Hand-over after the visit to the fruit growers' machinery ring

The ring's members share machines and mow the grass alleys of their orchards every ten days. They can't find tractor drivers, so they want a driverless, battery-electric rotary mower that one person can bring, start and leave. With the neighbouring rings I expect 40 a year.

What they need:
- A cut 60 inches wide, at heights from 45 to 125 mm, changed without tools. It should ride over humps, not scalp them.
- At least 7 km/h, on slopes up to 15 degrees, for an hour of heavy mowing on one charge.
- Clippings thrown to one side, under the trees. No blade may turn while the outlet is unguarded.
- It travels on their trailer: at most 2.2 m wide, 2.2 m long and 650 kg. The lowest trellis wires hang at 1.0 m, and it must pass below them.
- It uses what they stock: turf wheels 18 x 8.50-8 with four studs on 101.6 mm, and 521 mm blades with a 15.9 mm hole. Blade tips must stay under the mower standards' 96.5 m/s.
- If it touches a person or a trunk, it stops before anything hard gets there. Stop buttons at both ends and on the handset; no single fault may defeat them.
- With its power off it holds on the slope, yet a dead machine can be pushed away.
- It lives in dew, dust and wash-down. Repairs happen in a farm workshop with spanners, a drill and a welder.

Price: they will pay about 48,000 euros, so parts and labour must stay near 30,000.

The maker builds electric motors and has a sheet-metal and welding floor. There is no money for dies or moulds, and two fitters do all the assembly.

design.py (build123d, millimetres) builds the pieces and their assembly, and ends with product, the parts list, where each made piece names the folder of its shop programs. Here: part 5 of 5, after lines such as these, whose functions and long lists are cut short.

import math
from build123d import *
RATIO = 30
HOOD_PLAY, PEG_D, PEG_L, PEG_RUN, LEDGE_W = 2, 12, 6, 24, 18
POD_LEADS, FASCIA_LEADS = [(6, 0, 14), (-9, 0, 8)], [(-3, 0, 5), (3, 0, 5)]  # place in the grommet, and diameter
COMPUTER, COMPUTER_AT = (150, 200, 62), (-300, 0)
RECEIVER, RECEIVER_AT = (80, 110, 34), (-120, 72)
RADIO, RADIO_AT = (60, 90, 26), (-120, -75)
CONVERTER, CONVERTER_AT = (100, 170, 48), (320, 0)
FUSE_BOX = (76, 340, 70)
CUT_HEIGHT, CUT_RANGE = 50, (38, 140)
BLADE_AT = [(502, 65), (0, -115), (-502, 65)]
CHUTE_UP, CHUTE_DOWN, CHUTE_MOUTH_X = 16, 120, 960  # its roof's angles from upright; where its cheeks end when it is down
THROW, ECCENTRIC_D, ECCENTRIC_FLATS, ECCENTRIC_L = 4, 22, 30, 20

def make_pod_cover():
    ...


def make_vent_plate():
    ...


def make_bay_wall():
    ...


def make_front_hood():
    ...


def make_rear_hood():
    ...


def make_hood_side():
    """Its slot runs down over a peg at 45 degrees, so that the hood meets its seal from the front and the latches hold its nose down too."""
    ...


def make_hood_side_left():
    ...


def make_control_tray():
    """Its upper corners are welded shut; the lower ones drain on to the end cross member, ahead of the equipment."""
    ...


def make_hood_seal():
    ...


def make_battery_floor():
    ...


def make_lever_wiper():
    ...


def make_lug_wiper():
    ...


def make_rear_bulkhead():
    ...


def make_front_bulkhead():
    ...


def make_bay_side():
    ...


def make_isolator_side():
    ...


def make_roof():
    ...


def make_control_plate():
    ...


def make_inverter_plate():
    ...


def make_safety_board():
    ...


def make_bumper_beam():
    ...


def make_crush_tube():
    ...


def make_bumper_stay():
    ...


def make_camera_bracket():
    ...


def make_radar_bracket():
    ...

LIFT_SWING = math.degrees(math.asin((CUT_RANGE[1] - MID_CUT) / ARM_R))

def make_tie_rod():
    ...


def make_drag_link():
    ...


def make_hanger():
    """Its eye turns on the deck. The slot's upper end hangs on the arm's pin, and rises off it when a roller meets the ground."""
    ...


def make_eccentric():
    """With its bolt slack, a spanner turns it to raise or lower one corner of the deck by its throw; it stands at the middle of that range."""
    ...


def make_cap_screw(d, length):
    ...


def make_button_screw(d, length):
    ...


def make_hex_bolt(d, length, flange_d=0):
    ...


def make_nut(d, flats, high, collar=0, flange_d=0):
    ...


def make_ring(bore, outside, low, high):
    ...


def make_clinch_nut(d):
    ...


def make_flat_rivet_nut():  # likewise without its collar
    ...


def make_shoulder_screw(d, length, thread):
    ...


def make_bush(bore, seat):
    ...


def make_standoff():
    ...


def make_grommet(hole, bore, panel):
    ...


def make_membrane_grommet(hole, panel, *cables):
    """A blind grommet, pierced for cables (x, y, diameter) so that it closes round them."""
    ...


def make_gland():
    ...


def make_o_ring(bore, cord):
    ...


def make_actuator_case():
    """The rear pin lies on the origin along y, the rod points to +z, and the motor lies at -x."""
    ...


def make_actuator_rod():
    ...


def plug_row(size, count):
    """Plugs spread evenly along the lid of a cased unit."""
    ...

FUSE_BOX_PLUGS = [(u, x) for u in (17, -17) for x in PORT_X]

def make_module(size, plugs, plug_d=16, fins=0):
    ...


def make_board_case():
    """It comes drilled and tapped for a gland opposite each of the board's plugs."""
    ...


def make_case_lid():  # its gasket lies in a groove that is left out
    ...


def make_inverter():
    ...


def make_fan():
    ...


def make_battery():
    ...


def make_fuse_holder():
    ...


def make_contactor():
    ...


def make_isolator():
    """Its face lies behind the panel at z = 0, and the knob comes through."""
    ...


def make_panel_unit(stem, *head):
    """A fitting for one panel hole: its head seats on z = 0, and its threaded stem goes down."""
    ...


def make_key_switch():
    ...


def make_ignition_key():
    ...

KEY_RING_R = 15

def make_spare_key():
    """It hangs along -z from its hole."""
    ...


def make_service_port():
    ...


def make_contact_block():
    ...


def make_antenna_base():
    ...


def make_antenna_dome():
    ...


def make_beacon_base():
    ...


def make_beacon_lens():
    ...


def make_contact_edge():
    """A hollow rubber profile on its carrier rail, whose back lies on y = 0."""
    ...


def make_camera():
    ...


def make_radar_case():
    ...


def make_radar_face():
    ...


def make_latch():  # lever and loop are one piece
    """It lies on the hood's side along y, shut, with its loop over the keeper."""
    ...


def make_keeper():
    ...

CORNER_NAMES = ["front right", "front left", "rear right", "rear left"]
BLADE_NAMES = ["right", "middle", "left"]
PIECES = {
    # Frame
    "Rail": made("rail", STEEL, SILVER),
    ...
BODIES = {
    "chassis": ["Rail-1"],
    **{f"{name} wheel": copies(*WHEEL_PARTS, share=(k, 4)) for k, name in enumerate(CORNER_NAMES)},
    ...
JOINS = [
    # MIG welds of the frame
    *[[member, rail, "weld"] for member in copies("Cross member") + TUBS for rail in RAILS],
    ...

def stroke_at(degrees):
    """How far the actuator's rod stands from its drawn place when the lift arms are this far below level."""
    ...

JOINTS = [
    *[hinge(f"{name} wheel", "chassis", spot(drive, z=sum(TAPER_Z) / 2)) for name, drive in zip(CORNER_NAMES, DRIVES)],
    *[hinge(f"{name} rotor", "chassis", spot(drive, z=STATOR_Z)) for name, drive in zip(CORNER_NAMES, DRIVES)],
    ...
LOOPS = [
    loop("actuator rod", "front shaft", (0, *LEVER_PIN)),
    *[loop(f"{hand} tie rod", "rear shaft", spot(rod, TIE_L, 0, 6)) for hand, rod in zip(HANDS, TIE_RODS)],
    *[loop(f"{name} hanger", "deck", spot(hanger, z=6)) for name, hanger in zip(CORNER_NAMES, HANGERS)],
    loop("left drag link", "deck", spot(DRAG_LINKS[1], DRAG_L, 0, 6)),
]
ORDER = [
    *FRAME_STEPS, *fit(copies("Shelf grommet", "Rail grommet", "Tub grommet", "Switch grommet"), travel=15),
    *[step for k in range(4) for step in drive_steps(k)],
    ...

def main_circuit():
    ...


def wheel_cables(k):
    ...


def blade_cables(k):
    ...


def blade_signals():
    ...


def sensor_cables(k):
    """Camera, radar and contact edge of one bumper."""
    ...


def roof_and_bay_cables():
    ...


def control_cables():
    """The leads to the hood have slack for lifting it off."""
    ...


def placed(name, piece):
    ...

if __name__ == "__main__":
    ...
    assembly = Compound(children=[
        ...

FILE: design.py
        *placed("Block bolt", make_hex_bolt(10, 25, 22.3)),  # Block bolt
        *placed("Hanger", make_hanger()),  # Hanger
        *placed("Tie rod", make_tie_rod()),  # Tie rod
        *placed("Drag link", make_drag_link()),  # Drag link
        *placed("Hanger bush", make_bush(ECCENTRIC_D, ECCENTRIC_D + 3)),  # Hanger bush
        *placed("Link bush", make_bush(12, 14)),  # Link bush
        *placed("Drag bush", make_bush(16, 18)),  # Drag bush
        *placed("Link pin", make_shoulder_screw(12, 12, 10)),  # Link pin
        *placed("Drag pin", make_shoulder_screw(16, 12, 12)),  # Drag pin
        *placed("Eccentric", make_eccentric()),  # Eccentric
        *placed("Eccentric bolt", make_hex_bolt(10, 35, 22.3)),  # Eccentric bolt
        *placed("Actuator case", make_actuator_case()),  # Actuator case
        *placed("Actuator rod", make_actuator_rod()),  # Actuator rod
        *placed("Actuator pin", make_shoulder_screw(10, 50, 8)),  # Actuator pin
        *placed("Actuator washer", make_ring(8.4, 16, 0, 1.6)),  # Actuator washer
        *placed("Actuator nut", make_nut(8, 13, 6.8, 2.4)),  # Actuator nut
        *placed("Battery floor", make_battery_floor()),  # Battery floor
        *placed("Floor nut", make_clinch_nut(5)),  # Floor nut
        *placed("Lever wiper", make_lever_wiper()),  # Lever wiper
        *placed("Lug wiper", make_lug_wiper()),  # Lug wiper
        *placed("Floor screw", make_hex_bolt(6, 20, 14.2)),  # Floor screw
        *placed("Front bulkhead", make_front_bulkhead()),  # Front bulkhead
        *placed("Rear bulkhead", make_rear_bulkhead()),  # Rear bulkhead
        *placed("Bay side", make_bay_side()),  # Bay side
        *placed("Isolator side", make_isolator_side()),  # Isolator side
        *placed("Roof nut", make_clinch_nut(6)),  # Roof nut
        *placed("Hood seal", make_hood_seal()),  # Hood seal
        *placed("Bulkhead grommet", make_grommet(40, 32, 3)),  # Bulkhead grommet
        *placed("Port grommet", make_grommet(25, 19, 3)),  # Port grommet
        *placed("Battery", make_battery()),  # Battery
        *placed("Battery bolt", make_cap_screw(8, 16)),  # Battery bolt
        *placed("Battery nut", make_clinch_nut(8)),  # Battery nut
        *placed("Main fuse", make_fuse_holder()),  # Main fuse
        *placed("Fuse screw", make_cap_screw(5, 12)),  # Fuse screw
        *placed("Contactor", make_contactor()),  # Contactor
        *placed("Power screw", make_cap_screw(5, 12)),  # Power screw
        *placed("Fuse box", make_module(FUSE_BOX, FUSE_BOX_PLUGS, 22)),  # Fuse box
        *placed("Fuse box screw", make_cap_screw(5, 10)),  # Fuse box screw
        *placed("Isolator", make_isolator()),  # Isolator
        *placed("Isolator screw", make_button_screw(5, 12)),  # Isolator screw
        *placed("Roof", make_roof()),  # Roof
        *placed("Roof screw", make_button_screw(6, 12)),  # Roof screw
        *placed("Antenna base", make_antenna_base()),  # Antenna base
        *placed("Antenna dome", make_antenna_dome()),  # Antenna dome
        *placed("Antenna screw", make_button_screw(5, 10)),  # Antenna screw
        *placed("Beacon base", make_beacon_base()),  # Beacon base
        *placed("Beacon lens", make_beacon_lens()),  # Beacon lens
        *placed("Beacon nut", make_clinch_nut(4)),  # Beacon nut
        *placed("Beacon screw", make_button_screw(4, 10)),  # Beacon screw
        *placed("Control plate", make_control_plate()),  # Control plate
        *placed("Inverter plate", make_inverter_plate()),  # Inverter plate
        *placed("Plate screw", make_button_screw(6, 10)),  # Plate screw
        *placed("Computer", make_module(COMPUTER, plug_row(COMPUTER, 7), fins=6)),  # Computer
        *placed("RTK receiver", make_module(RECEIVER, plug_row(RECEIVER, 3), 14)),  # RTK receiver
        *placed("Radio", make_module(RADIO, plug_row(RADIO, 2), 14)),  # Radio
        *placed("Converter", make_module(CONVERTER, plug_row(CONVERTER, 2), 20, 3)),  # Converter
        *placed("Module screw", make_cap_screw(5, 10)),  # Module screw
        *placed("Board case", make_board_case()),  # Board case
        *placed("Case gland", make_gland()),  # Case gland
        *placed("Case lid", make_case_lid()),  # Case lid
        *placed("Case screw", make_cap_screw(4, 12)),  # Case screw
        *placed("Standoff", make_standoff()),  # Standoff
        *placed("Safety board", make_safety_board()),  # Safety board
        *placed("Board screw", make_cap_screw(3, 6)),  # Board screw
        *placed("Inverter", make_inverter()),  # Inverter
        *placed("Inverter screw", make_cap_screw(5, 10)),  # Inverter screw
        *placed("Fan", make_fan()),  # Fan
        *placed("Fan screw", make_cap_screw(4, 30)),  # Fan screw
        *placed("Shelf grommet", make_grommet(25, 19, 3)),  # Shelf grommet
        *placed("Vent plate", make_vent_plate()),  # Vent plate
        *placed("Pod nut", make_flat_rivet_nut()),  # Pod nut
        *placed("Vent screw", make_button_screw(6, 12)),  # Vent screw
        *placed("Stay bolt", make_button_screw(6, 16)),  # Stay bolt
        *placed("Pod cover", make_pod_cover()),  # Pod cover
        *placed("Pod screw", make_button_screw(5, 16)),  # Pod screw
        *placed("Bay wall", make_bay_wall()),  # Bay wall
        *placed("Wall screw", make_hex_bolt(6, 16, 14.2)),  # Wall screw
        *placed("Wall grommet", make_membrane_grommet(40, 2, *POD_LEADS)),  # Wall grommet
        *placed("Fascia grommet", make_membrane_grommet(20, 2, *FASCIA_LEADS)),  # Fascia grommet
        *placed("Rail grommet", make_membrane_grommet(20, 3, (0, 0, 5))),  # Rail grommet
        *placed("Hood nut", make_clinch_nut(6)),  # Hood nut
        *placed("Front hood", make_front_hood()),  # Front hood
        *placed("Rear hood", make_rear_hood()),  # Rear hood
        *placed("Hood side", make_hood_side()),  # Hood side
        *placed("Hood side left", make_hood_side_left()),  # Hood side left
        *placed("Control tray", make_control_tray()),  # Control tray
        *placed("Hood peg", make_ring(6.2, PEG_D, 0, PEG_L)),  # Hood peg
        *placed("Hood screw", make_button_screw(6, 12)),  # Hood screw
        *placed("Latch", make_latch()),  # Latch
        *placed("Latch nut", make_clinch_nut(4)),  # Latch nut
        *placed("Latch screw", make_button_screw(4, 6)),  # Latch screw
        *placed("Keeper", make_keeper()),  # Keeper
        *placed("Keeper nut", make_clinch_nut(4)),  # Keeper nut
        *placed("Keeper screw", make_button_screw(4, 8)),  # Keeper screw
        *placed("Sounder", make_panel_unit(22, (29, 0), (29, 9, 2), (20, 9), (20, 7), (0, 7))),  # Sounder
        *placed("Key switch", make_key_switch()),  # Key switch
        *placed("Ignition key", make_ignition_key()),  # Ignition key
        *placed("Key ring", make_o_ring(2 * KEY_RING_R - 1.6, 1.6)),  # Key ring
        *placed("Spare key", make_spare_key()),  # Spare key
        *placed("Stop button", make_panel_unit(22, (14.7, 0), (14.7, 11), (10, 11), (10, 20), (20, 22), (20, 32), (16, 37), (0, 39))),  # Stop button
        *placed("Push button", make_panel_unit(22, (18, 0), (18, 6, 1.5), (13, 6), (13, 5), (0, 5))),  # Push button
        *placed("Contact block", make_contact_block()),  # Contact block
        *placed("Service port", make_service_port()),  # Service port
        *placed("Panel nut", make_nut(22, 26, 3.5)),  # Panel nut
        *placed("Status lamp", make_panel_unit(8, (5.5, 0), (5.5, 3), (3.5, 4), (3, 12, 1.5), (0, 12))),  # Status lamp
        *placed("Lamp nut", make_nut(8, 11, 2)),  # Lamp nut
        *placed("Aerial", make_panel_unit(12, (8, 0), (8, 14), (4.5, 18), (4, 48), (2.2, 52), (2.2, 180, 1), (0, 180))),  # Aerial
        *placed("Aerial nut", make_nut(12, 15, 2.5)),  # Aerial nut
        *placed("Charge inlet", make_panel_unit(40, (31, 0), (31, 6), (27, 6), (27, 22, 3), (0, 22))),  # Charge inlet
        *placed("Tow socket", make_service_port()),  # Tow socket
        *placed("Inlet nut", make_nut(40, 46, 5)),  # Inlet nut
        *placed("Bumper beam", make_bumper_beam()),  # Bumper beam
        *placed("Sensor nut", make_clinch_nut(5)),  # Sensor nut
        *placed("Crush tube", make_crush_tube()),  # Crush tube
        *placed("Bumper washer", make_ring(8.4, 16, 0, 1.6)),  # Bumper washer
        *placed("Bumper bolt", make_hex_bolt(8, 80)),  # Bumper bolt
        *placed("Bumper nut", make_nut(8, 13, 6.8, 2.4)),  # Bumper nut
        *placed("Bumper stay", make_bumper_stay()),  # Bumper stay
        *placed("Stay nut", make_clinch_nut(6)),  # Stay nut
        *placed("Stay screw", make_button_screw(6, 12)),  # Stay screw
        *placed("Contact edge", make_contact_edge()),  # Contact edge
        *placed("Edge screw", make_button_screw(5, 12)),  # Edge screw
        *placed("Camera bracket", make_camera_bracket()),  # Camera bracket
        *placed("Camera", make_camera()),  # Camera
        *placed("Camera screw", make_cap_screw(4, 8)),  # Camera screw
        *placed("Radar bracket", make_radar_bracket()),  # Radar bracket
        *placed("Radar case", make_radar_case()),  # Radar case
        *placed("Radar face", make_radar_face()),  # Radar face
        *placed("Radar screw", make_button_screw(5, 12)),  # Radar screw
        *placed("Sensor screw", make_button_screw(5, 8)),  # Sensor screw
    ])

    blades = [f"{name} blade" for name in BLADE_NAMES]
    product = {
        "name": "Autonomous field mower",
        "yearly": 40,
        "pieces": PIECES,
        "bodies": BODIES,
        "joins": JOINS,
        "joints": JOINTS,
        "loops": LOOPS,
        "stops": [{"joint": "chute", "at": 0, "between": ["Chute-1", "Deck top-1"]},
                  {"joint": "chute", "at": CHUTE_DOWN - CHUTE_UP, "between": ["Chute-1", "Discharge side-1"]}],
        "couples": [{"follows": f"{name} rotor", "drive": f"{name} wheel", "ratio": RATIO, "between": [f"Reducer input-{k + 1}", f"Reducer output-{k + 1}"], "unit": True}
                    for k, name in enumerate(CORNER_NAMES)],
        "drives": [
            *[{"joint": f"{name} wheel", "by": [f"Wheel stator-{k + 1}", f"Wheel rotor-{k + 1}"], "rated": 120, "peak": 300, "speed": 600, "brake": True}
              for k, name in enumerate(CORNER_NAMES)],
            *[{"joint": name, "by": [f"Blade stator-{k + 1}", f"Blade rotor-{k + 1}"], "rated": 9, "peak": 22, "speed": 20400} for k, name in enumerate(blades)],
            # The actuator has no brake: its screw locks itself
            {"joint": "lift", "by": ["Actuator case-1", "Actuator rod-1"], "rated": 2000, "peak": 2000, "speed": 7, "brake": True},
        ],
        "tools": [{"on": "Deck top-1", "at": [*BLADE_AT[1], CUT_HEIGHT], "payload_kg": 0}],
        "rolls": {"along": [0, -1, 0], "wheels": [[f"{name} wheel", f"Tyre-{k + 1}"] for k, name in enumerate(CORNER_NAMES)]},

        # Rails
        #   51.2 V, 350 A: each battery through its own 175 A class T fuse, then in parallel to the isolator, two contactors in series and the fuse box
        #     (70 mm2; minus goes straight to the box).
        #   51.2 V live: from ahead of the contactors (70 mm2, which the main fuses protect) to the box's second bar, and from there to the converter
        #     (2 x 2.5 mm2, fused 15 A) and the charge inlet (2 x 10 mm2, fused 80 A).
        #   24 V, 15 A: converter to the safety board (2 x 2.5 mm2), where it is split and fused: lift 7.5 A, safe rail 5 A, computer with receiver
        #     and sensors 3 A, fans 2 A, radio, beacon, lamps, sounder and batteries' boards 2 A, stop loops 1 A.
        #   24 V safe, 4 A: behind the board's two force-guided relays, for brakes, contactor coils, inverter enables and the coils of the lift's relays.
        #   5 V, 0.5 A: the board's logic.
        # Drivers and inputs
        #   Wheel motors, 31 A, 86 A peak: an inverter in each pod (feed 2 x 10 mm2, fused 60 A). One hybrid cable (3 x 6 mm2 and 12 signal cores) takes phases,
        #     Hall sensors, thermistor, encoder and brake to the drive's socket. The pod's signal cable brings CAN, fan supply, enable and the brake's two wires.
        #   Blade motors, 72 A, 176 A peak: three inverters in the rear tub (feeds 2 x 10 mm2, fused 80 A), and the motors' own sleeved tails (3 x 10 mm2 and
        #     sensor cores) in slack loops from the deck. Power cables are insulated for 125 C. When its enable drops, an inverter shorts its motor's phases,
        #     which stops the blade. That enable runs through the chute's switch, whose second contact both controllers read: chute up, no blades.
        #   Lift actuator, 5 A: the board's two reversing relays; its potentiometer comes back in the same cable.
        #   Contactors, brakes, beacon, sounder, lamps: a transistor each on the board; coils are clamped at 30 V, so that they drop in 30 ms.
        #     Fans: 24 V through their inverter's signal plug.
        #   Key switch, both stop buttons and the radio stop have a pole in each of two loops, one on the plus side of its relay and one on the minus side.
        #     Each loop has its own controller, which pulses it to find shorts, and reads back both relays and both contactors before a start.
        #   Contact edges: both controllers measure their 8k2 end resistors, so that a pressed edge, a short and a break each drop the relays. While the handset's
        #     button is held they then let the mower creep away from the pressed edge, with its blades off.
        #   Tow socket: a 24 V pack plugged in there lifts all four brakes and feeds nothing else, so that a dead mower can be pushed or towed.
        #   Cameras, radars, service port and RTK receiver go to the computer, the antennas to the receiver, the aerial to the radio; the handset's commands and
        #     the batteries' data go over CAN. With anything within 4 m the computer slows to 0.4 m/s, from which the mower stops within an edge's depth;
        #     if its messages fail, the controllers drop the relays.
        "cables": [*main_circuit(), *[c for k in range(4) for c in wheel_cables(k)], *[c for k in range(3) for c in blade_cables(k)], *blade_signals(),
                   *sensor_cables(0), *sensor_cables(1), *roof_and_bay_cables(), *control_cables()],
        "order": ORDER,
        "show": [
            {"move": {"lift": stroke_at(-LIFT_SWING), "roll": 250}, "seconds": 1.5},
            {"move": {"chute": CHUTE_DOWN - CHUTE_UP}, "seconds": 1},
            {"move": {"lift": 0, **{name: 720 for name in blades}}, "seconds": 1.5},
            {"move": {"roll": 1400, **{name: 3600 for name in blades}}, "seconds": 2.5, "steady": True},
        ],
        "spec": {"size": [1930, 1980, 875], "grams": 550000, "volts": 51.2,
                 "loads": [{"joint": "lift", "newtons": 2000}, {"joint": "front right wheel", "newton_metres": 300}, {"joint": "middle blade", "newton_metres": 22}]},
    }
